**Hand-over note: folding multi-tool pliers for an outdoor chain**

I visited a chain that sells to weekend anglers and campers. Their customers carry pliers, a knife, a tin opener and screwdrivers loose in a tackle box, and lose them. The chain wants one pocket tool: pliers that fold up, with the other tools folding out of the handles. It will hang by the till as a cheap product, so cost comes first. They plan on 200,000 a year.

**What it must do**
- Pliers: reach 35 mm beyond the joint into a fish's mouth, open 25 mm at the tips, hold 0.3 mm line and cut 1.5 mm copper wire.
- Cut rope and bait, and do finer cutting with a short edge.
- Scrape scales, push a swallowed hook free and touch up hook points.
- Open food tins.
- Turn slotted screws for ISO 2380 tips 0.5 x 3, 1 x 4.5 and 1.2 x 6.5, and PH1 screws to ISO 8764. Allow 2 N m on the largest slot, 1 N m on the middle one and on PH1, and 100 N of push.

**Limits**
- Folded, it must fit their belt pouch: 115 x 38 x 22 mm.
- 230 g at most.
- A full grip of 200 N on the handles, or 200 N halfway along any open blade or scraper, must not bend or loosen anything.
- Every tool opens with a bare thumbnail and stays in when carried.
- 20,000 openings.
- Britain is their main market. Customers must be able to carry it in public under the ordinary rule for folding pocket knives.
- It gets wet and slimy, is rinsed in fresh water, sees some salt spray, and lies in cars from -10 to 60 °C.

Processes and suppliers are open.

The designer's answer:

## Two levers that lean on their stops

I take the hand's middle as 80 mm behind the jaw pivot. A 200 N grip then gives 16 N m. The same grip tries to turn each handle inward about its own joint, so the handle stops are as important as the jaws.

A 200 N push 41 mm out on a 76 mm blade, just past its middle, gives 8.2 N m at a pivot inside a slim handle. The British rule allows a folding blade with a cutting edge up to 3 in (76 mm), but not one that locks open. So a spring must hold each tool, and a solid stop must take the cutting load.

## Putting 155 mm of pliers into a 115 mm pouch

With 49 mm jaws and useful handles the pliers are about 155 mm long. Each handle therefore swings 171° forward round the jaws, which leaves a 102 mm package.

| Choice | Taken | Alternative | Why it loses |
|---|---|---|---|
| Stowing the head | Handles swing round it | Head slides into the handles | Jaws and hub need 57 mm of track and a latch on each side: too dear here |
| Channel mouths in use | Outward | Inward, smoother in the palm | Folded, the mouths would face out and the jaws would lie between the backs: 2 x 15.6 + 19 = 50 mm, over 38 |
| Handle | 1.2 mm sheet, springs cut from its floor | Cast, 2 mm walls | 0.8 mm more on about 3,500 mm² adds 21 g a handle: about 240 g, plus separate springs |
| Tool springs | One for four tools | One each | Three 2 mm slits in an 11.6 mm floor leave 1.4 mm tongues: over 800 MPa from the blade's thrust before any bending |

The price of the second choice is that the palm presses on the channel's rims. Scales with 1.5 mm rounded edges widen them.

## Sharing 12 mm between jaws and tools

Each channel is 12 mm wide inside and carries four tools on one rear rivet. The right one has the large knife, small knife, medium driver and wide driver. The left one has the scaler, small driver, cross driver and can opener.

The long tool lies against one wall. Its inner face is 4.0 mm from the middle, and the folded jaws reach 3.5 mm, so 0.5 mm remains. The nose thins from 7 to 1.6 mm, which lets the second tool lie beside it. The third lies behind the nose's sloping back.

## Jaws that hold line and shear wire

The nose reaches 41 mm beyond the hub. At its tip the hand's force grows only 80/49 = 1.6 times; I accept that for the reach. At the middle of the cutter, 11.2 mm out, it grows about 7 times, to 1,430 N. Copper wire of 1.5 mm needs about 1.77 mm² x 200 MPa = 354 N.

The two cutting edges pass each other by 0.6 mm and shear. The gripping faces are relieved by 0.25 mm at the nose's root, so the tips meet first.

One casting serves both halves. One is bored 5 mm and riveted fast; the other is bored 6 mm and turns on the rivet's journal. A shoulder on the rivet leaves 0.04 mm between the laps, so setting it does not clamp the jaws.

## A floor that is spring and stop

**Front.** A 32 mm tongue in the channel's floor presses on the tang. In use it lies on a flat 6 mm from the rivet. To fold, it must climb 1.2 mm onto a cam of R7.2; a hollow further round holds the handle folded.

Under grip, the tongue's end meets a shoulder on the tang. The thrust is 200 N x 68 mm / 6.6 mm = 2,060 N, or 230 MPa on the 7.5 x 1.2 mm neck before bending. A curved washer adds friction.

**Rear.** A shorter tongue presses on the tools' bases. Each base has a round heel between an open and a shut seat, so the tool snaps at both ends. Open, a step meets the tongue's end. For the large knife the thrust is 8,200 / 6.0 = 1,370 N.

All four driver tips end 2.3 to 4.6 mm to the floor side of the pivot, so a push on a screw seats the step. The medium and cross drivers open 4° past straight to get there.

The long tools have nail nicks, reached through a finger notch in the handle. The short ones have undercut hooks just under the rim.

## Materials and processes at 200,000 a year

| Piece | Material | Process | What it asks of the shape |
|---|---|---|---|
| Plier halves | 420 stainless | Investment cast, machined, hardened, cutter ground | 0.6 mm round the hub for casting scatter |
| Channels | 420 | Progressive die, hardened to spring temper, blackened | 1.8 mm bend radius, round slit ends |
| Knives, flat drivers, scaler, opener | 420 | Blanked, nicks and file cut while soft, hardened; all but the scaler then ground | Rounded corners |
| Cross driver | 420 | Metal injection moulded, hardened | Flutes that draw from the mould |
| Scales | ABS | Injection moulded | Flat back, low pegs |
| Rivets, filler rings | 304 | Cold headed; blanked | Soft tails to spin over |
| Shims, curved washers | 301 | Bought | Standard sizes where they exist |

Forging would also suit the number of plier halves, but would leave the recess, serrations and tang bosses to machine.

## Closing the stacks

1. Lap the plier halves, insert the jaw rivet, spin its tail and dress it flush.
2. Put each tang and its washer into a channel against the front tongue, and set the front rivet.
3. Hold the rear tongue back, stack tools, rings and washers, line them up with a pointed drift, and set the rear rivet. Its shoulder keeps the walls apart; a spring washer takes up the stack's play.
4. Dress the rivets, degrease the walls, press and glue the scales over them, then oil the pivots.
5. Check jaw alignment, wire cutting, spring action and folding.

## Verdict on each target

| Target | Verdict |
|---|---|
| 115 x 38 x 22 mm | Met: 102 x 33 x 18.8 mm |
| 230 g | About 200 g estimated; to be weighed |
| 35 mm reach, 25 mm opening | Met: 41 mm; 2 x 49 x sin 18° = 30 mm |
| 0.3 mm line | Tips meet first; alignment to be tested |
| Rope, bait, scales, hooks, tins | To be tested on samples |
| 1.5 mm copper | Met: about 50 N of hand force, 60 N at the cutter's outer end, out of a 200 N grip |
| Screw sizes | Met on all three slots: corner radii are 0.3 mm, as 0.8 mm would leave the smallest tip its full 3 mm only 0.8 mm back; its sharp corner is to be tried against a thumb in the finger notch; PH1 to be gauged |
| 2 and 1 N m on slots | To be tested at the pivot; the blades hold: 1 mm above the tips, 0.28 x 6.5 x 1.44² x 800 MPa = 3.0 N m and 0.27 x 4.5 x 1.26² x 800 MPa = 1.5 N m |
| 1 N m on PH1, 100 N push | To be tested |
| 200 N grip | To be tested: the tang's root is estimated at 1,300 MPa against a yield of 1,400. That is too close for an estimate, so the stress there is to be worked out more exactly before release, as is the front tongue's bending on top of its 230 MPa |
| 200 N on an edge | Missed: one corner of the rear tongue's neck may yield locally, so the neck must be wider, but the flat floor between the bends allows at most 8.4 mm instead of 7.5. Even there the large knife's thrust, 4.9 mm off the middle, makes 1,370 / 10.1 + 1,370 x 4.9 / 14.1 = 612 MPa of the 1,400 at yield; whether the tongue's own bending fits into the rest, or the tongue also needs less preload or more length, is to be worked out, and a wider neck makes the tools open harder |
| Thumbnail, staying in | To be tested: about 5 N at the large knife, 9 to 13 N at the hooks |
| 20,000 openings | To be tested: about 100,000 estimated |
| British carry rule | Met: no lock, longest knife edge about 62 mm of the 76 allowed |
| Water, salt spray | To be tested: 420 can spot, and the pivots need oil |
| -10 to 60 °C | Scale growth of 0.2 mm fits its slot, which gives 0.45 mm each way; the bond is to be tested |
| Cheap, 200,000 a year | Processes suit the number; not costed: the price per tool is to be worked out and put to the chain |

**Weak spots still open**
- While one tool is open it lifts the shared tongue 0.1 mm off its neighbours, and only the spring washer's friction holds them for the first 0.1/2.6 rad = 2°. Then their heels meet the tongue and must press it back 0.4 mm before a knife can swing out. While a tool is half-way, friction alone holds the others: oiled, about 2 x 0.1 x 40 N x 3.5 mm = 28 N mm, against 3 N mm from the large knife's weight. As that tool swings, though, the loose ring or shim beside it drags its neighbour along with half of this, and only the other half holds, so with its weight, 17 against 14 N mm, a knife may come out with it. The rings and shims must therefore be kept from turning; samples are then to be shaken in both states, and each tool opened beside a shut knife.
- An unfolded handle is held by only about 4 N at 85 mm from its rivet. If the jaws need more than that to open, the handle folds instead, and the front tongue must get more preload.
- The flat drivers fall short of ISO 2380's test torques. The chain must be asked whether its own 2 and 1 N m are enough.
- The rear rivet's countersink leaves 1.1 mm to the wall's lower edge, less than the two sheet thicknesses I would like.

The model that follows still has the narrow rear neck, and rings and shims that are free to turn; both must change before release.

design.py (build123d, millimetres) builds the pieces and their assembly, and ends with product, the parts list, where each made piece names the folder of its shop programs. Its other words: bodies: what moves as one, the first standing still; joins: how the copies of a body hold; joints: a tree, each at 0 in the pose drawn; after: joints that move first; holds_by: the pair that keeps a setting, or hand, or load; stops: copies that meet at the end of a range; followers: pushed along until they touch; order: each copy with the way it comes from, and how far; show: about six seconds of the product at work; stands: false if it is held, hung or bolted down; set: formed after fitting; limbs: a latch, tab or flap that bends as part of its piece; yearly: how many are made in a year; spec: the ratings, loads, sizes and flows of such a product; tolerances: datums, sizes and fits that matter, by piece.

FILE: design.py
"""Folding multi-tool pliers: a cast head, two channel handles with side scales, eight fold-out implements."""
from math import atan, cos, degrees, radians, sin, sqrt, tan

from build123d import *

# Outlines are lists of corners, (x, y) or (x, y, radius).

# ---- Plier half: x from the pivot to the tip, the jaw on +y, the tang on -y, the hub on +z
HEAD_T, HUB_R, HUB_PLAY, LAP_PLAY = 7, 8, 0.6, 0.04  # the recess's round corner lies outside the other half's cast hub
JAW_L, JAW_W, TIP_W, TIP_T, TAPER_X, JAW_CHAMFER = 49, 9.5, 1.8, 1.6, 12, 0.5
CUTTER_X, CUTTER_LAP, CUTTER_ANGLE, CUTTER_RELIEF = 13.5, 0.3, 60, 1.5  # the edges pass each other and shear
HOLLOW_X, HOLLOW_L, HOLLOW_DEPTH = 20.3, 13, 1.8
TEETH, TOOTH_PITCH, TOOTH_DEPTH = 6, 1.6, 0.9
NOSE_RELIEF = 0.25  # at the nose's root, so that the tips meet first
SERRATIONS, SERRATION_PITCH, SERRATION_DEPTH = 22, 1, 0.3  # across the gripping face of the nose
HEEL_ANGLE, HEEL_R, JAW_OPENING, ROOT_R = 68, 10.3, 36, 0.5
THROAT_R = 0.8  # where the cutter and the tang's inner side run into the hub
PIVOT_D, PIVOT_TAIL, PIVOT_PLAY, SINK = 6, 5, 0.06, 1  # the jaw rivet's journal and tail, and the depth of its countersinks
TANG_PIN, SPLAY = (-12.6, -8.3), 9.6  # the shut handles spread by SPLAY each
TANG_CAM_R, TANG_FLAT, SHOULDER_X, SHOULDER_Y = 7.2, 6, -0.5, -7.4  # cam and stop; the tongue climbs from the flat onto the cam before the handle folds
CAM_END, DETENT, DETENT_END = 60, (5.7, 82), (6.5, 113)  # the cam falls to a hollow (radius, angle) that holds the handle folded
BOSS_D, BOSS_ROOT_R = 10.2, 0.5  # a boss on each side of the tang fills the channel

# ---- Handle: x from the front rivet to the rear, y toward the open side, z across the channel
SHEET, BEND_R, INSIDE = 1.2, 1.8, 12
FLOOR_Y, EDGE_Y, SCALE_BACK_Y = -7, 7.5, -8.1
REAR_PIN = (88, -1)
NOTCH_X, NOTCH_R, NOTCH_DEPTH = 47, 9, 4.7
HANDLE = [(92.5, SCALE_BACK_Y, 3.5), (95, -0.5, 14), (92.3, EDGE_Y, 3), (-6.9, EDGE_Y, 6.8), (-7.9, 0.3, 8), (-6.9, -6, 5), (8, SCALE_BACK_Y, 40)]
FRONT_ROOT, REAR_ROOT, TONGUE_W, STOP_PLAY = 32, 67.5, 11.6, 0.04  # spring tongues in the floor
RELIEF_R, NECK_W = 2, 7.5  # the round relief on each side of a tongue's root; it reaches past the bend into the flat floor
SLIT_PAST, SLIT_R = 1.5, 1.2  # how far a slit runs past the tongue's root, and its corner at the wall
FRONT_FREE, REAR_FREE = 2.3, 3.8  # degrees by which each tongue is bent further than it sits, its preload
SCALE_T, SCALE_ROUND = 2.2, 1.5
PEGS, PEG_D, PEG_GRIP, PEG_SLOT = [(11, 1.8), (77, 1.8)], 4, 0.1, 1  # hollow, pressed into the wall; the rear one's slot lets the scale grow
PEG_H, SKIRT_W, SKIRT_X = 1.1, 1.2, (5, 90)  # a skirt as high as the pegs closes the slit beside each tongue
GLUE_BED, GLUE_DEPTH = [(6, -4.2, 1), (82, -4.2, 1), (82, -1, 1), (6, -1, 1)], 0.3

# ---- Countersunk shoulder rivets (hole, tail), rings and washers
FRONT_RIVET, REAR_RIVET = (6, 5), (5, 4)
PIN_PLAY, RIVET_LEAD = 0.15, 0.2
WALL_SINK = 0.6  # depth of the walls' 90 degree countersinks, in which both ends of a rivet lie flush
FILLER_D, FILLER_T, SHIM_D, SHIM_T = 9, 1, 10, 0.2
TANG_WASHER, TANG_GAP = (11, 6.4, 0.5), 0.8  # DIN 137 A6, 1.3 high when free: about 150 N hold the tang's boss against the far wall
STACK_WASHER, STACK_GAP = (10, 5.3, 0.3), 0.6  # 1 high when free: 40 N take up a stack's play, yet let the tongue snap an implement home

# ---- Implements: x from the pivot to the tip, the spine on -y, z = 0 in the middle of the strip
CAM_R, STEP_X, SPINE, BASE_HOLLOW = 5.9, 3, -6.9, 0.15  # base
STEP_ROOT, STEP_R = 4.6, 0.5  # the step's round root lies above the tongue's end
OPEN_ARM, SHUT_ARM = 2.1, 2.6  # the heel's corners on the tongue; the open one lifts it off the shut neighbours and takes all its force
# Angles of the open and the shut stop. Two drivers open past straight, so that thrust presses them on their stops
SWING = {"Large knife": (0, 180), "Small knife": (0, 180.5), "Medium driver": (-4, 181.5), "Wide driver": (0, 187),
         "Scaler": (0, 178.5), "Small driver": (0, 182), "Cross driver": (-4, 181.5), "Can opener": (0, 182)}
# The kick: how far from the pivot each shut implement rests on the tongue, and its radius
KICKS = {"Large knife": (13.3, 1), "Small knife": (14.8, 0.8), "Medium driver": (8.7, 1), "Wide driver": (10.5, 1),
         "Scaler": (16, 0.8), "Small driver": (14, 0.8), "Cross driver": (9, 1), "Can opener": (11, 1)}
KNIFE_T, DRIVER_T, SCALER_T, THIN_T, CROSS_T = 1.8, 2.3, 1.8, 1.6, 4  # thicknesses
KNIFE_EDGE = [(15.7, 4.5), (63.5, 2.7, 47), (75.6, -5.6)]
KNIFE = [*KNIFE_EDGE, (75.4, -6.2), (55, -8.6, 100), (29, -7.2, 150)]
KNIFE_LAND, KNIFE_GRIND, EDGE_ANGLE = 0.3, 4.3, 20
# Each short implement's outline ends in an undercut hook for the nail, which lies just under the rim when it is shut
SMALL_EDGE = [(18.4, 1.2), (40.4, -0.2, 11), (45.1, -4.7)]
SMALL_KNIFE = [(16.2, 1.3, 1.5), *SMALL_EDGE[1:], (44.7, -5.2), (20.9, -6.4, 0.4), (22, -8.5, 0.3)]
SMALL_GRIND, SMALL_EDGE_Z = 16, 0.5  # ground from below
MEDIUM_L, MEDIUM_TIP, MEDIUM_TAPER = 43.4, 1, 5
MEDIUM = [(10, 3.9, 2), (38.2, 3.7, 5), (MEDIUM_L, 3, 0.3), (MEDIUM_L, -1.5, 0.3), (22.4, -1.5, 1), (21.3, -6.3, 1), (22.3, -8.8, 0.4)]  # lug hollowed as its hook
WIDE_L, WIDE_TIP, WIDE_TAPER = 32.5, 1.2, 4.5
WIDE = [(11, -4.6, 3), (18.8, -4.1, 6), (26.8, -0.7, 3), (WIDE_L, -1.3, 0.3), (WIDE_L, -7.8, 0.3), (15.6, -8.8, 0.4), (16.3, -10.4, 0.3)]
SMALL_L, SMALL_TIP, SMALL_TAPER = 40.9, 0.5, 7
SMALL = [(18.4, -3.2, 2), (SMALL_L, -3, 0.3), (SMALL_L, -6, 0.3), (16.6, -6.9, 0.4), (17.6, -8.9, 0.3)]
OPENER_EDGE, OPENER_GRIND = [(22.9, -2.6), (33.1, 3.9)], 30
OPENER = [(13, 4.7, 1), (17.2, 4.8, 0.8), (17.9, 2.2, 0.6), (13.9, 1.7, 1.5), (13.3, -3.2, 2.5), *OPENER_EDGE, (33.6, 3.4), (32.9, -2.5, 12),
          (29.3, -6.9, 0.8), (17.3, -7.2, 0.4), (18.2, -9, 0.3)]
CROSS_L, CROSS_Y, CROSS_D, CROSS_ROUND_X = 51.5, 1.1, 4.5, 35.5  # tip PH1 after ISO 8764, with plain 90 degree flutes
CROSS_POINT, CROSS_CONE, CROSS_RUN_OUT, FLUTE_CORE, FLUTE_RISE = 1.3, 26.5, (3, 3.2), 0.35, 7
CROSS_TOP, CROSS_BOTTOM = CROSS_Y + CROSS_D / 2 + 0.1, CROSS_Y - CROSS_D / 2 - 0.1
CROSS = [(10, CROSS_TOP, 2), (CROSS_L + 0.3, CROSS_TOP), (CROSS_L + 0.3, CROSS_BOTTOM), (21, CROSS_BOTTOM, 1.8), (20.1, -6.3, 1), (21.1, -8.7, 0.4), (14, -8.7, 5)]  # lug hollowed as its hook
SCALER_L, SCALLOP_X, SCALLOP_PITCH = 76, 18.5, 5.2
SCALLOP_TOPS = [2.9, 2.4, 2, 1.7, 1.6, 1.5, 1.5, 1.5, 1.5]
FILE_PITCH, FILE_RAKE, FILE_LAND = 1.2, 25, 0.05  # saw teeth that cut toward the tip; FILE_RAKE is the lean of their faces
FILE_CUTS = [(21, 61, 12, 38, 0.25), (27.3, 130, 13.5, 38, 0.16)]  # where the first cut meets the spine, angle, length, count, depth
KNIFE_NICK, SCALER_NICK = (44.5, -6.4, 17, 3), (44, -4.8, 13, 1.9)  # x, y of the straight side, length, width
NICK_DEPTH, NICK_R = 0.8, 0.5

RIGHT_STACK = [SHIM_T, KNIFE_T, SHIM_T, THIN_T, FILLER_T, DRIVER_T, FILLER_T, DRIVER_T, FILLER_T, STACK_GAP]
LEFT_STACK = [SHIM_T, SCALER_T, SHIM_T, THIN_T, FILLER_T, CROSS_T, FILLER_T, THIN_T, STACK_GAP]
JAW_POSE = 34
FAN = {"Large knife": 0, "Small knife": 31, "Medium driver": 79, "Wide driver": 122,
       "Scaler": 0, "Small driver": 30, "Cross driver": 60, "Can opener": 98}

WALL_Z = INSIDE / 2 + SHEET
FLAT_Z = INSIDE / 2 - BEND_R
FLOOR_START, FLOOR_END = SHOULDER_X + 2 * STOP_PLAY, REAR_PIN[0] + STEP_X - STOP_PLAY
BEND_START, BEND_END = FRONT_ROOT + SLIT_PAST, REAR_ROOT - SLIT_PAST
TANG_ARM = sqrt(TANG_CAM_R**2 - TANG_FLAT**2)
OPEN_CORNER, SHUT_CORNER = (-OPEN_ARM, -sqrt(CAM_R**2 - OPEN_ARM**2)), (SHUT_ARM, -sqrt(CAM_R**2 - SHUT_ARM**2))
PIN_HEIGHT, REAR_L = REAR_PIN[1] - FLOOR_Y, REAR_PIN[0] - REAR_ROOT
FRONT_SET = degrees(atan((-FLOOR_Y - TANG_FLAT) / (FRONT_ROOT - TANG_ARM)))  # the front tongue stands inward on the tang's flat,
REAR_SET = degrees(atan((PIN_HEIGHT - CAM_R) / REAR_L))  # the rear one on the heels of the half-open implements
CONE_L = (CROSS_D - CROSS_POINT) / 2 / tan(radians(CROSS_CONE))


def polar(r, angle):
    return r * cos(radians(angle)), r * sin(radians(angle))


def turned(corner, angle):
    return *tuple(Vector(corner[:2]).rotate(Axis.Z, angle))[:2], *corner[2:]


def rounded(corners):
    """The face inside an outline."""
    with BuildSketch() as sketch:
        with BuildLine():
            Polyline([c[:2] for c in corners], close=True)
        make_face()
        for x, y, r in (c for c in corners if len(c) == 3):
            fillet(sketch.vertices().sort_by_distance((x, y, 0))[0], r)
    face = sketch.face()
    return face if face.normal_at().Z > 0 else -face


def edge_line(corners):
    """A cutting edge, straight or with one round corner, run on 1 mm past its last point."""
    *points, last = [Vector(c[:2]) for c in corners]
    with BuildLine() as line:
        Polyline(*points, last + (last - points[-1]).normalized())
        if len(corners) == 3:
            fillet(line.vertices().sort_by_distance(points[1])[0], corners[1][2])
    return line.wire()


def bevel(corners, z, angle, top):
    """What the wheel takes off along an edge that has the metal on its right: from height z to the face at top."""
    start = Vector(corners[0][:2])
    along = (Vector(corners[1][:2]) - start).normalized()
    side = 1 if top > z else -1
    slope, out = side * tan(radians(angle)), top + side * 0.05
    with BuildPart() as wedge:
        with BuildSketch(Plane(start, x_dir=(along.Y, -along.X, 0), z_dir=-along)):
            add(rounded([(-0.5, z - 0.5 * slope), ((out - z) / slope, out), (-0.5, out)]))
        sweep(path=edge_line(corners))
    return wedge.part


def nick_radius(nick):
    return ((nick[2] / 2) ** 2 + NICK_DEPTH**2) / (2 * NICK_DEPTH)


def nick_section(nick):
    """Across a nail nick, as (y, depth): a steep wall, a round root and a slope that runs out toward the edge."""
    _, y, _, width = nick
    slope = NICK_DEPTH / (width - NICK_R)
    corner = NICK_DEPTH + slope * NICK_R + NICK_R * (sqrt(1 + slope**2) - 1)
    return [(y, -0.2), (y, corner, NICK_R), (y + (corner + 0.2) / slope, -0.2)]


def nail_nick(nick, face_z):
    side = 1 if face_z > 0 else -1
    with BuildPart() as crescent:
        with BuildSketch(Plane.YZ.offset(nick[0])):
            add(rounded([(y, face_z - side * depth, *r) for y, depth, *r in nick_section(nick)]))
        centre = Axis((nick[0], 0, face_z + side * (nick_radius(nick) - NICK_DEPTH)), (0, 1, 0))
        revolve(axis=centre, revolution_arc=40)
    return crescent.part.rotate(centre, -20)


# ---- Plier head

TANG_PLACE = Location((*TANG_PIN, 0), (0, 0, 180 + SPLAY))
RELIEF_X = HOLLOW_X - (TEETH - 1) * TOOTH_PITCH / 2  # the cutter runs out in the first notch of the hollow
CUTTER_EDGE = [(RELIEF_X, -CUTTER_LAP), (HUB_R + 1, -CUTTER_LAP)]


def jaw_outline():
    def hollow(x):
        return HOLLOW_DEPTH * (1 - (2 * (x - HOLLOW_X) / HOLLOW_L) ** 2)

    teeth = [(x := RELIEF_X + (k - 1) * TOOTH_PITCH / 2, hollow(x) + k % 2 * TOOTH_DEPTH) for k in range(2 * TEETH)]
    nose_x = RELIEF_X + (TEETH - 0.3) * TOOTH_PITCH
    nose = [(x := nose_x + k * SERRATION_PITCH / 2, NOSE_RELIEF * (JAW_L - x) / (JAW_L - nose_x) + k % 2 * SERRATION_DEPTH) for k in range(2 * SERRATIONS + 1)]
    return [(ROOT_R, -CUTTER_LAP), (CUTTER_X, -CUTTER_LAP), *teeth, *nose, (JAW_L, 0),
            (JAW_L, TIP_W, 0.8), (16.5, JAW_W, 20), polar(HEEL_R, HEEL_ANGLE), (ROOT_R, 0)]


def tang_outline():
    """In the handle's axes: the stop shoulder, the flat and the hollow for the tongue, and the face that ends the jaws' opening."""
    hub, stop = [(TANG_PLACE.inverse() * Pos(p)).position for p in ((0, 0), polar(HEEL_R, -HEEL_ANGLE - JAW_OPENING))]
    with BuildSketch() as sketch:
        with BuildLine():
            Polyline(polar(TANG_CAM_R, CAM_END), polar(*DETENT), polar(*DETENT_END), (stop.X, stop.Y), (hub.X, hub.Y),
                     (-6, -6.5), (SHOULDER_X, SHOULDER_Y), (SHOULDER_X, 0.3 - TANG_FLAT), (TANG_ARM, -TANG_FLAT))
            ThreePointArc((TANG_ARM, -TANG_FLAT), (TANG_CAM_R, 0), polar(TANG_CAM_R, CAM_END))
        make_face()
    return sketch.face()


def half_outline():
    with BuildSketch() as sketch:
        add([rounded(jaw_outline()), tang_outline().moved(TANG_PLACE)])
        Circle(HUB_R)
        roots = sketch.vertices().filter_by(lambda v: abs(Vector(v).length - HUB_R) < 0.01)
        for root in roots:
            fillet(sketch.vertices().sort_by_distance(root)[0], THROAT_R if abs(root.Y) < HUB_R / 2 else ROOT_R)
    return sketch.face()


def lap_outline():
    """Room for the other half's hub and cutter."""
    with BuildSketch() as sketch:
        Circle(HUB_R + HUB_PLAY)
        add(rounded([(0, -1), (RELIEF_X + 0.3, -1), (RELIEF_X + 0.3, CUTTER_RELIEF), (0, CUTTER_RELIEF)]))
    return sketch.face()


def plier_half(bore):
    with BuildPart() as half:
        with BuildSketch():
            add(half_outline())
        extrude(amount=HEAD_T / 2, both=True)
        with BuildSketch(Plane.XZ):  # the nose thins toward the tip
            add(rounded([(TAPER_X, HEAD_T / 2), (JAW_L, TIP_T / 2), (JAW_L, HEAD_T / 2)]))
            mirror(about=Plane.XZ)
        extrude(amount=2 * JAW_W, both=True, mode=Mode.SUBTRACT)
        back = half.edges().filter_by(lambda e: e.center().X > HUB_R - 2 and e.center().Y > JAW_W / 2 and abs((e % 0.5).X) > 0.5)
        chamfer(back, JAW_CHAMFER)
        with BuildPart(mode=Mode.SUBTRACT) as recess:
            with BuildSketch(Plane.XY.offset(LAP_PLAY / 2)):
                add(lap_outline())
            extrude(amount=-HEAD_T)
            fillet(recess.edges().group_by(Axis.Z)[-1], ROOT_R)
        with BuildPart(mode=Mode.SUBTRACT) as cutter:  # the bevel runs into the hub with a radius
            add(bevel(CUTTER_EDGE, 0.1, CUTTER_ANGLE, HEAD_T / 2))
            fillet(cutter.faces().sort_by(Axis.X)[0].edges().sort_by(SortBy.LENGTH)[-1], THROAT_R)
        with Locations((*TANG_PIN, TANG_GAP / 2)):  # the boss on the lap side is lower by the washer's gap
            Cylinder(BOSS_D / 2, INSIDE - TANG_GAP)
            fillet(half.edges(Select.NEW).filter_by(lambda e: e.is_closed), BOSS_ROOT_R)
            Hole(FRONT_RIVET[0] / 2)
        with Locations((0, 0, HEAD_T / 2)):
            CounterSinkHole(bore / 2, bore / 2 + SINK, counter_sink_angle=90)
    return half.part


def make_plier_half():
    """Riveted fast to the jaw rivet's tail."""
    return plier_half(PIVOT_TAIL)


def make_plier_half_b():
    """The same casting, bored to turn on the jaw rivet's journal."""
    return plier_half(PIVOT_D)


def jaw_journal():
    """The jaw rivet from its head to its shoulder, as (radius, z)."""
    r = (PIVOT_D - PIVOT_PLAY) / 2
    return [(0, -HEAD_T / 2), (r + SINK, -HEAD_T / 2), (r, SINK - HEAD_T / 2), (r, LAP_PLAY / 2)]


def make_jaw_rivet():
    """Flush on both sides. The upper half is riveted down on its shoulder, which leaves the lower half its play."""
    tail, top = PIVOT_TAIL / 2, HEAD_T / 2
    with BuildPart() as rivet:
        with BuildSketch(Plane.XZ):
            add(rounded([*jaw_journal(), (tail, LAP_PLAY / 2), (tail, top - SINK), (tail + SINK, top), (0, top)]))
        revolve(axis=Axis.Z)
    return rivet.part


# ---- Handle

def handle_outline():
    with BuildSketch() as sketch:
        add(rounded(HANDLE))
        with Locations((NOTCH_X, EDGE_Y - NOTCH_DEPTH + NOTCH_R)):
            Circle(NOTCH_R, mode=Mode.SUBTRACT)
        fillet(sketch.vertices().filter_by(lambda v: abs(v.X - NOTCH_X) < NOTCH_R and v.Y > 0), 1)
    return sketch.face()


def wall_outline():
    """The part of a wall that lies beyond the bend."""
    with BuildSketch() as sketch:
        add(handle_outline())
        split(bisect_by=Plane((0, FLOOR_Y + BEND_R, 0), z_dir=(0, 1, 0)))
    return sketch.face()


def foot_outline():
    """Where a wall runs down into its bend, with a round corner toward each slit."""
    y = FLOOR_Y + BEND_R
    return [(FRONT_ROOT, 0), (FRONT_ROOT, y), (BEND_START, y, SLIT_R), (BEND_START, FLOOR_Y),
            (BEND_END, FLOOR_Y), (BEND_END, y, SLIT_R), (REAR_ROOT, y), (REAR_ROOT, 0)]


def floor_outline(reach):
    """The floor with its two tongues and their reliefs, as (x, z); between them it runs out to reach, into the bends."""
    w, neck, run = TONGUE_W / 2, NECK_W / 2, SLIT_PAST
    side = [(FLOOR_START, w, 0.3), (FRONT_ROOT - 2.5 * run, w, 0.6), (FRONT_ROOT - run, neck, RELIEF_R), (BEND_START, neck, RELIEF_R), (BEND_START, reach),
            (BEND_END, reach), (BEND_END, neck, RELIEF_R), (REAR_ROOT + run, neck, RELIEF_R), (REAR_ROOT + 2.5 * run, w, 0.6), (FLOOR_END, w, 0.3)]
    return side + [(x, -z, *r) for x, z, *r in reversed(side)]

def make_channel():
    with BuildPart() as channel:
        with BuildSketch(Plane.XY.offset(FLAT_Z)):
            with Locations(((FRONT_ROOT + REAR_ROOT) / 2, FLOOR_Y - SHEET / 2)):
                Rectangle(REAR_ROOT - FRONT_ROOT, SHEET)
        corner = revolve(axis=Axis((0, FLOOR_Y + BEND_R, FLAT_Z), (-1, 0, 0)), revolution_arc=90)
        mirror(corner, about=Plane.XY)
        extrude(corner.faces().sort_by(Axis.Z)[0], amount=2 * FLAT_Z)
        for root, angle in ((FRONT_ROOT, 180 - FRONT_SET), (REAR_ROOT, REAR_SET)):  # both tongues stand inward
            x, y = polar(REAR_PIN[0] / 2, angle)
            with BuildSketch():
                add(rounded([(root, FLOOR_Y), (root + x, FLOOR_Y + y), (root + x, FLOOR_Y + y - SHEET), (root, FLOOR_Y - SHEET)]))
            extrude(amount=INSIDE / 2, both=True)
        with BuildSketch(Plane.XZ):
            add(rounded(floor_outline(WALL_Z + 1)))
        extrude(amount=2 * EDGE_Y, both=True, mode=Mode.INTERSECT)
        with BuildSketch(Plane.XY.offset(INSIDE / 2)):
            add(wall_outline())
            with Locations(PEGS[0]):
                Circle(PEG_D / 2, mode=Mode.SUBTRACT)
            with Locations(PEGS[1]):
                SlotCenterToCenter(PEG_SLOT, PEG_D, mode=Mode.SUBTRACT)
        mirror(extrude(amount=SHEET), about=Plane.XY)
        foot = corner & extrude(rounded(foot_outline()), amount=WALL_Z, mode=Mode.PRIVATE)
        add([foot, foot.mirror(Plane.XY)])
        for pin, rivet in (((0, 0), FRONT_RIVET), (REAR_PIN, REAR_RIVET)):
            for turn, hole in zip((0, 180), rivet):
                with Locations(Pos(pin) * Rot(turn, 0, 0) * Pos(0, 0, WALL_Z)):
                    CounterSinkHole(hole / 2, hole / 2 + WALL_SINK, depth=WALL_Z, counter_sink_angle=90)
    return channel.part

def make_scale_a():
    """Pressed on by its pegs and bonded with an elastic adhesive; it lies flat over the flush rivets."""
    with BuildPart() as scale:
        with BuildSketch():
            add(handle_outline())
        extrude(amount=SCALE_T)
        fillet(scale.edges().group_by(Axis.Z)[-1], SCALE_ROUND)
        extrude(rounded(GLUE_BED), amount=GLUE_DEPTH, mode=Mode.SUBTRACT)
        with BuildSketch():
            for start, end in ((SKIRT_X[0], FRONT_ROOT + 1), (REAR_ROOT - 1, SKIRT_X[1])):
                with Locations(((start + end) / 2, SCALE_BACK_Y)):
                    Rectangle(end - start, 2 * SKIRT_W)
            add(handle_outline(), mode=Mode.INTERSECT)
            with Locations(PEGS):
                Circle((PEG_D + PEG_GRIP) / 2)
                Circle(PEG_D / 4, mode=Mode.SUBTRACT)
        extrude(amount=-PEG_H)
        chamfer(scale.faces().group_by(Axis.Z)[0].edges().filter_by(lambda e: e.is_closed), RIVET_LEAD)
    return scale.part


def make_scale_b():
    with BuildPart() as scale:
        add(make_scale_a().mirror(Plane.XY))
    return scale.part


def rivet_journal(hole):
    """A handle rivet from its head to its shoulder, as (radius, z)."""
    r = (hole - PIN_PLAY) / 2
    return [(0, WALL_Z), (hole / 2 + WALL_SINK, WALL_Z), (r, WALL_Z - WALL_SINK - PIN_PLAY / 2), (r, RIVET_LEAD - INSIDE / 2), (r - RIVET_LEAD, -INSIDE / 2)]


def shoulder_rivet(hole, tail):
    """The shoulder keeps the walls apart, so that what lies between them still turns. Both ends are dressed flush after setting."""
    with BuildPart() as rivet:
        with BuildSketch(Plane.XZ):
            add(rounded([*rivet_journal(hole), (tail / 2, -INSIDE / 2), (tail / 2, WALL_SINK - WALL_Z), (tail / 2 + WALL_SINK, -WALL_Z), (0, -WALL_Z)]))
        revolve(axis=Axis.Z)
    return rivet.part


def make_front_rivet():
    return shoulder_rivet(*FRONT_RIVET)


def make_rear_rivet():
    return shoulder_rivet(*REAR_RIVET)


def ring(outside, bore, thickness):
    with BuildPart() as part:
        Cylinder(outside / 2, thickness)
        Hole(bore / 2)
    return part.part


def make_filler_ring():
    return ring(FILLER_D, REAR_RIVET[0], FILLER_T)


def make_shim():
    return ring(SHIM_D, REAR_RIVET[0], SHIM_T)  # DIN 988


def make_spring_washer():
    return ring(*STACK_WASHER)


def make_tang_washer():
    return ring(*TANG_WASHER)


# ---- Implements

def on_tongue(x, hollow=0):
    """A point on the rear tongue as the shut implements hold it, from the pivot in the handle's axes."""
    return x, hollow - PIN_HEIGHT + (PIN_HEIGHT + SHUT_CORNER[1]) * (REAR_L + x) / (REAR_L + SHUT_ARM)


def blank(name, corners):
    """An implement's outline on its base: a round heel between the shut seat with its kick and the open seat with its step."""
    (opened, shut), (kick, kick_r) = SWING[name], KICKS[name]
    shut_seat = [turned(c, -shut) for c in (SHUT_CORNER, on_tongue(-STEP_X, BASE_HOLLOW), (*on_tongue(-kick), kick_r))]
    open_seat = [turned(c, -opened) for c in ((STEP_X, SPINE, 0.3), (STEP_X, -STEP_ROOT, STEP_R), OPEN_CORNER)]
    with BuildSketch() as sketch:
        add(rounded([*shut_seat, *corners, *open_seat]))
        with BuildLine():
            heel = ThreePointArc(shut_seat[0], (-CAM_R, 0), open_seat[-1])
            Line(heel @ 1, heel @ 0)
        make_face()
    return sketch.face()


def implement(name, corners, thickness):
    with BuildPart() as part:
        with BuildSketch():
            add(blank(name, corners))
        extrude(amount=thickness / 2, both=True)
        Hole(REAR_RIVET[0] / 2)
    return part.part


def make_large_knife():
    with BuildPart() as knife:
        add(implement("Large knife", KNIFE, KNIFE_T))
        add(nail_nick(KNIFE_NICK, KNIFE_T / 2), mode=Mode.SUBTRACT)
        for side in (1, -1):
            add(bevel(KNIFE_EDGE, side * KNIFE_LAND / 2, KNIFE_GRIND, side * KNIFE_T / 2), mode=Mode.SUBTRACT)
            add(bevel(KNIFE_EDGE, side * 0.02, EDGE_ANGLE, side * KNIFE_LAND), mode=Mode.SUBTRACT)
    return knife.part


def make_small_knife():
    with BuildPart() as knife:
        add(implement("Small knife", SMALL_KNIFE, THIN_T))
        add(bevel(SMALL_EDGE, SMALL_EDGE_Z - 0.02, SMALL_GRIND, -THIN_T / 2), mode=Mode.SUBTRACT)
        add(bevel(SMALL_EDGE, SMALL_EDGE_Z + 0.02, EDGE_ANGLE, THIN_T / 2), mode=Mode.SUBTRACT)
    return knife.part


def flat_driver(name, corners, thickness, length, tip, taper):
    with BuildPart() as driver:
        add(implement(name, corners, thickness))
        with BuildSketch(Plane.XZ):
            add(rounded([(length - taper, thickness / 2), (length, tip / 2), (length, thickness / 2)]))
            mirror(about=Plane.XZ)
        extrude(amount=10, both=True, mode=Mode.SUBTRACT)
    return driver.part


def make_medium_driver():
    return flat_driver("Medium driver", MEDIUM, DRIVER_T, MEDIUM_L, MEDIUM_TIP, MEDIUM_TAPER)  # tip 1 x 4.5 after ISO 2380


def make_wide_driver():
    return flat_driver("Wide driver", WIDE, DRIVER_T, WIDE_L, WIDE_TIP, WIDE_TAPER)  # tip 1.2 x 6.5 after ISO 2380; the neck bears 4 N m


def make_small_driver():
    return flat_driver("Small driver", SMALL, THIN_T, SMALL_L, SMALL_TIP, SMALL_TAPER)  # tip 0.5 x 3 after ISO 2380


def make_can_opener():
    with BuildPart() as opener:
        add(implement("Can opener", OPENER, THIN_T))
        add(bevel(OPENER_EDGE, 0.1 - THIN_T / 2, OPENER_GRIND, THIN_T / 2), mode=Mode.SUBTRACT)
    return opener.part


def scaler_outline():
    scallops = []
    for k, top in enumerate(SCALLOP_TOPS):
        x = SCALLOP_X + k * SCALLOP_PITCH
        scallops += [(x, top - 1.3 if k < 2 else top - 2, 1), (x + SCALLOP_PITCH / 2, top, 2.2)]
    x = SCALLOP_X + len(SCALLOP_TOPS) * SCALLOP_PITCH
    return [*scallops, (x, -0.5, 1), (x + 2, 1, 2), (SCALER_L + 0.4, 0.5, 0.25), (SCALER_L - 2.3, -2.7, 0.8), (SCALER_L + 0.4, -5.9, 0.25)]


def make_scaler():
    with BuildPart() as scaler:
        add(implement("Scaler", scaler_outline(), SCALER_T))
        add(nail_nick(SCALER_NICK, -SCALER_T / 2), mode=Mode.SUBTRACT)
        for first, angle, length, count, depth in FILE_CUTS:  # two crossing rows of gullets, each a steep face and a long back
            face = depth * tan(radians(FILE_RAKE))
            back = FILE_PITCH * sin(radians(angle)) - FILE_LAND - face
            with BuildPart(mode=Mode.PRIVATE) as cut:
                with BuildSketch(Plane((first, SPINE, -SCALER_T / 2), x_dir=(0, 0, 1), z_dir=(*polar(1, angle), 0)).offset(-1)):
                    add(rounded([(depth, 0), (0, back), (-0.1, back), (-0.1, -face), (0, -face)]))
                extrude(amount=length + 1)
            with Locations([(k * FILE_PITCH, 0) for k in range(count)]):
                add(cut.part, mode=Mode.SUBTRACT)
    return scaler.part


def make_cross_driver():
    axis, (run, outside) = Axis((0, CROSS_Y, 0), (1, 0, 0)), CROSS_RUN_OUT
    with BuildPart() as driver:
        add(implement("Cross driver", CROSS, CROSS_T))
        with BuildSketch(Plane.XY.shift_origin((0, CROSS_Y, 0))):  # round shank and cone
            add(rounded([(CROSS_ROUND_X - run, outside), (CROSS_ROUND_X, CROSS_D / 2), (CROSS_L - CONE_L, CROSS_D / 2), (CROSS_L, CROSS_POINT / 2),
                         (CROSS_L, 0), (CROSS_L + 1, 0), (CROSS_L + 1, outside)]))
        revolve(axis=axis, mode=Mode.SUBTRACT)
        with BuildPart(mode=Mode.PRIVATE) as flute:
            with BuildSketch(Plane((CROSS_L, CROSS_Y, FLUTE_CORE), x_dir=(0, 1, 0), z_dir=(-1, 0, tan(radians(FLUTE_RISE))))):
                Polygon((0, 0), (-2.5, -2.5), (2.5, -2.5), align=None)
            extrude(amount=18, both=True)
        add([flute.part.rotate(axis, 45 + 90 * k) for k in range(4)], mode=Mode.SUBTRACT)
    return driver.part


# ---- Places

UPPER = Location((0, 0, WALL_Z + SCALE_T), (0, 0, 90 + JAW_POSE / 2))
LOWER = Rot(0, 180, 0) * Location((0, 0, -WALL_Z - SCALE_T), (0, 0, 90 + JAW_POSE / 2))
RIGHT, LEFT = UPPER * TANG_PLACE, LOWER * TANG_PLACE


def layer(handle, k, angle=0):
    """The place of the k-th layer from the top on a handle's rear rivet."""
    stack, up = (RIGHT_STACK, 1) if handle is RIGHT else (LEFT_STACK, -1)
    return handle * Location((*REAR_PIN, up * (INSIDE / 2 - sum(stack[:k]) - stack[k] / 2)), (0, 0, angle))


if __name__ == "__main__":
    channel, scale_a, scale_b, front_rivet, rear_rivet = make_channel(), make_scale_a(), make_scale_b(), make_front_rivet(), make_rear_rivet()
    filler, shim, washer, tang_washer = make_filler_ring(), make_shim(), make_spring_washer(), make_tang_washer()
    assembly = Compound(children=[
        UPPER * make_plier_half(),  # Plier half-1
        LOWER * make_plier_half_b(),  # Plier half B-1
        UPPER * make_jaw_rivet(),  # Jaw rivet-1
        *[handle * channel for handle in (RIGHT, LEFT)],  # Channel
        *[handle * Pos(0, 0, WALL_Z) * scale_a for handle in (RIGHT, LEFT)],  # Scale A
        *[handle * Pos(0, 0, -WALL_Z) * scale_b for handle in (RIGHT, LEFT)],  # Scale B
        *[handle * front_rivet for handle in (RIGHT, LEFT)],  # Front rivet
        *[handle * Pos(REAR_PIN) * rear_rivet for handle in (RIGHT, LEFT)],  # Rear rivet
        *[handle * Pos(0, 0, (TANG_GAP - INSIDE) / 2) * tang_washer for handle in (RIGHT, LEFT)],  # Tang washer
        *[layer(handle, k) * shim for handle, k in ((RIGHT, 0), (RIGHT, 2), (LEFT, 0), (LEFT, 2))],  # Shim
        *[layer(handle, k) * filler for handle, k in ((RIGHT, 4), (RIGHT, 6), (RIGHT, 8), (LEFT, 4), (LEFT, 6))],  # Filler ring
        *[layer(handle, k) * washer for handle, k in ((RIGHT, 9), (LEFT, 8))],  # Spring washer
        layer(RIGHT, 1, FAN["Large knife"]) * make_large_knife(),  # Large knife-1
        layer(RIGHT, 3, FAN["Small knife"]) * make_small_knife(),  # Small knife-1
        layer(RIGHT, 5, FAN["Medium driver"]) * make_medium_driver(),  # Medium driver-1
        layer(RIGHT, 7, FAN["Wide driver"]) * make_wide_driver(),  # Wide driver-1
        layer(LEFT, 1, FAN["Scaler"]) * make_scaler(),  # Scaler-1
        layer(LEFT, 3, FAN["Small driver"]) * make_small_driver(),  # Small driver-1
        layer(LEFT, 5, FAN["Cross driver"]) * make_cross_driver(),  # Cross driver-1
        layer(LEFT, 7, FAN["Can opener"]) * make_can_opener(),  # Can opener-1
    ])


def point(place, x=0, y=0, z=0):
    return [round(v, 3) for v in (place * Pos(x, y, z)).position]


def way(place, x=0, y=0, z=0):
    return [round(b - a, 3) for a, b in zip(point(place), point(place, x, y, z))]


FOLD = 180.5 - SPLAY  # here the two handles meet; folded alone, one goes about 3 degrees further
STEEL = {"material": "stainless steel 420", "finish": "stainless steel"}
SOFT = {"material": "stainless steel 304", "finish": "stainless steel"}
SPRING = {"material": "stainless spring steel 301", "finish": "stainless steel"}
SIDES = [  # name, number, place, tang, the stack from the top down
    ("right", 1, RIGHT, "Plier half-1", ["Shim-1", "Large knife-1", "Shim-2", "Small knife-1", "Filler ring-1", "Medium driver-1", "Filler ring-2", "Wide driver-1", "Filler ring-3", "Spring washer-1"]),
    ("left", 2, LEFT, "Plier half B-1", ["Shim-3", "Scaler-1", "Shim-4", "Small driver-1", "Filler ring-4", "Cross driver-1", "Filler ring-5", "Can opener-1", "Spring washer-2"])]
OPENED, STOWED = ({name: SWING[name][end] - FAN[name] for name in FAN} for end in (0, 1))
FANNED = {name: 0 for name in FAN}

product = {
    "name": "Folding multi-tool pliers",
    "yearly": 200000,
    "pieces": {
        "Plier half": {"folder": "plier_half", **STEEL},
        "Plier half B": {"folder": "plier_half_b", **STEEL},
        "Jaw rivet": {"folder": "jaw_rivet", **SOFT, "set": True},
        "Channel": {"folder": "channel", **STEEL, "finish": "blackened steel"},
        "Scale A": {"folder": "scale_a", "material": "ABS", "finish": "#262626 plastic"},
        "Scale B": {"folder": "scale_b", "material": "ABS", "finish": "#262626 plastic"},
        "Front rivet": {"folder": "front_rivet", **SOFT, "set": True},
        "Rear rivet": {"folder": "rear_rivet", **SOFT, "set": True},
        "Filler ring": {"folder": "filler_ring", **SOFT},
        "Shim": {"bought": "shim washer DIN 988 5 x 10 x 0.2", **SPRING, "grams": 0.09},
        "Spring washer": {"bought": "curved spring washer 5.3 x 10 x 0.3, 1 high, 40 N at 0.6", **SPRING, "grams": 0.13},
        "Tang washer": {"bought": "curved spring washer DIN 137 A 6.4 x 11 x 0.5", **SPRING, "grams": 0.25},
        **{name: {"folder": name.lower().replace(" ", "_"), **STEEL} for name in FAN}},
    "bodies": {"upper half": ["Plier half-1", "Jaw rivet-1"], "lower half": ["Plier half B-1"], **{name: [name + "-1"] for name in FAN}},
    "joins": [["Jaw rivet-1", "Plier half-1", "stake"]],
    "joints": [{"name": "jaws", "type": "hinge", "on": "upper half", "moves": "lower half", "at": point(UPPER), "axis": [0, 0, 1],
                "range": [JAW_POSE - JAW_OPENING, JAW_POSE], "holds_by": "hand"}],
    "stops": [{"joint": "jaws", "at": at, "between": ["Plier half-1", "Plier half B-1"]} for at in (JAW_POSE - JAW_OPENING, JAW_POSE)],
    "limbs": [],
    "followers": [],
    "order": [{"put": ["Plier half-1"]}, {"put": ["Plier half B-1"], "from": [0, 0, -1], "travel": 10}, {"put": ["Jaw rivet-1"], "from": [0, 0, -1], "travel": 12}],
    "show": [{"move": {"jaws": JAW_POSE}, "seconds": 0.7}, {"move": {"jaws": 0}, "seconds": 0.5},
             {"move": {**STOWED, "jaws": JAW_POSE}, "seconds": 1.3}, {"move": {"right fold": FOLD, "left fold": FOLD}, "seconds": 1.4},
             {"move": {"right fold": 0, "left fold": 0}, "seconds": 1.2}, {"move": {**FANNED, "jaws": 0}, "seconds": 1.2}],
    "stands": False,
    "tolerances": {  # the shoulders set the play of the jaws and the squeeze of the spring washers
        "Jaw rivet": {"datums": [[PIVOT_D / 4, 0, -HEAD_T / 2]], "features": [{"at": [(PIVOT_D + PIVOT_TAIL) / 4, 0, LAP_PLAY / 2], "place": 0.07}]},
        "Rear rivet": {"datums": [[REAR_RIVET[0] / 4, 0, WALL_Z]], "features": [{"at": [REAR_RIVET[1] / 2 + 0.1, 0, -INSIDE / 2], "place": 0.07}]}},
    "spec": {"grams": 200, "work": [{"drive": "jaws", "by": "hand", "out": "jaws", "travel": JAW_OPENING}],
             "loads": [{"joint": "jaws", "newtons": 200},
                       {"on": "Large knife-1", "newtons": 200, "way": way(RIGHT, y=-1), "at": point(layer(RIGHT, 1), 41, 3)}]},
}
for side, n, place, tang, stack in SIDES:
    channel, washer, tools, axis = f"Channel-{n}", f"Tang washer-{n}", stack[1:8:2], way(place, z=1)
    scales, rivets = [f"Scale A-{n}", f"Scale B-{n}"], [f"Front rivet-{n}", f"Rear rivet-{n}"]
    product["bodies"][f"{side} handle"] = [channel, *scales, *rivets, washer, *(copy for copy in stack if copy not in tools)]
    product["joins"] += [[rivet, channel, "stake"] for rivet in rivets] + [[scale, channel, how] for scale in scales for how in ("press", "glue")]
    product["joints"].append({"name": f"{side} fold", "type": "hinge", "on": ("upper half", "lower half")[n - 1], "moves": f"{side} handle", "at": point(place),
                              "axis": axis, "range": [0, FOLD], "after": {"jaws": JAW_POSE, **STOWED}, "holds_by": [channel, tang]})
    product["stops"].append({"joint": f"{side} fold", "at": 0, "between": [f"{side} front spring", tang]})
    for tool in tools:
        name = tool[:-2]
        # The spring washer's friction holds it too, and holds it alone while an open neighbour lifts the tongue
        product["joints"].append({"name": name, "type": "hinge", "on": f"{side} handle", "moves": name, "at": point(place, *REAR_PIN),
                                  "axis": axis, "range": [OPENED[name], STOWED[name]], "holds_by": [channel, tool]})
        product["stops"] += [{"joint": name, "at": at, "between": [f"{side} rear spring", tool]} for at in (OPENED[name], STOWED[name])]
    for end, root, tip, turn, swing, cams in (("front", FRONT_ROOT, FLOOR_START - 1, -1, [-2.5, 0.4], [tang]), ("rear", REAR_ROOT, FLOOR_END + 1, 1, [-1.5, 1.5], tools)):
        box = [[min(root, tip), FLOOR_Y - 2, -TONGUE_W / 2 - 0.1], [max(root, tip), FLOOR_Y + BEND_R, TONGUE_W / 2 + 0.1]]
        product["limbs"].append({"name": f"{side} {end} spring", "of": channel, "box": box, "at": point(place, root, FLOOR_Y - SHEET / 2), "axis": way(place, z=turn), "range": swing})
        product["followers"].append({"joint": f"{side} {end} spring", "between": [f"{side} {end} spring", *cams], "toward": 1})
    # A fixture holds the tongues back. A pointed drift lines each stack up through the large hole and is drawn out again;
    # the spring washer keeps the layers in line, and the rivet follows with its pointed tail and chamfered shoulder
    product["order"] += [
        {"put": [channel], "from": way(place, x=1), "travel": 20},
        {"put": [washer], "from": way(place, y=1), "travel": 25},
        {"put": [rivets[0]], "from": axis, "travel": 20},
        *[{"put": [copy], "from": way(place, x=1, y=1), "travel": 25} for copy in stack[::-1]],
        {"put": [rivets[1]], "from": axis, "travel": 20},
        {"put": [scales[0]], "from": axis, "travel": 5}, {"put": [scales[1]], "from": way(place, z=-1), "travel": 5}]
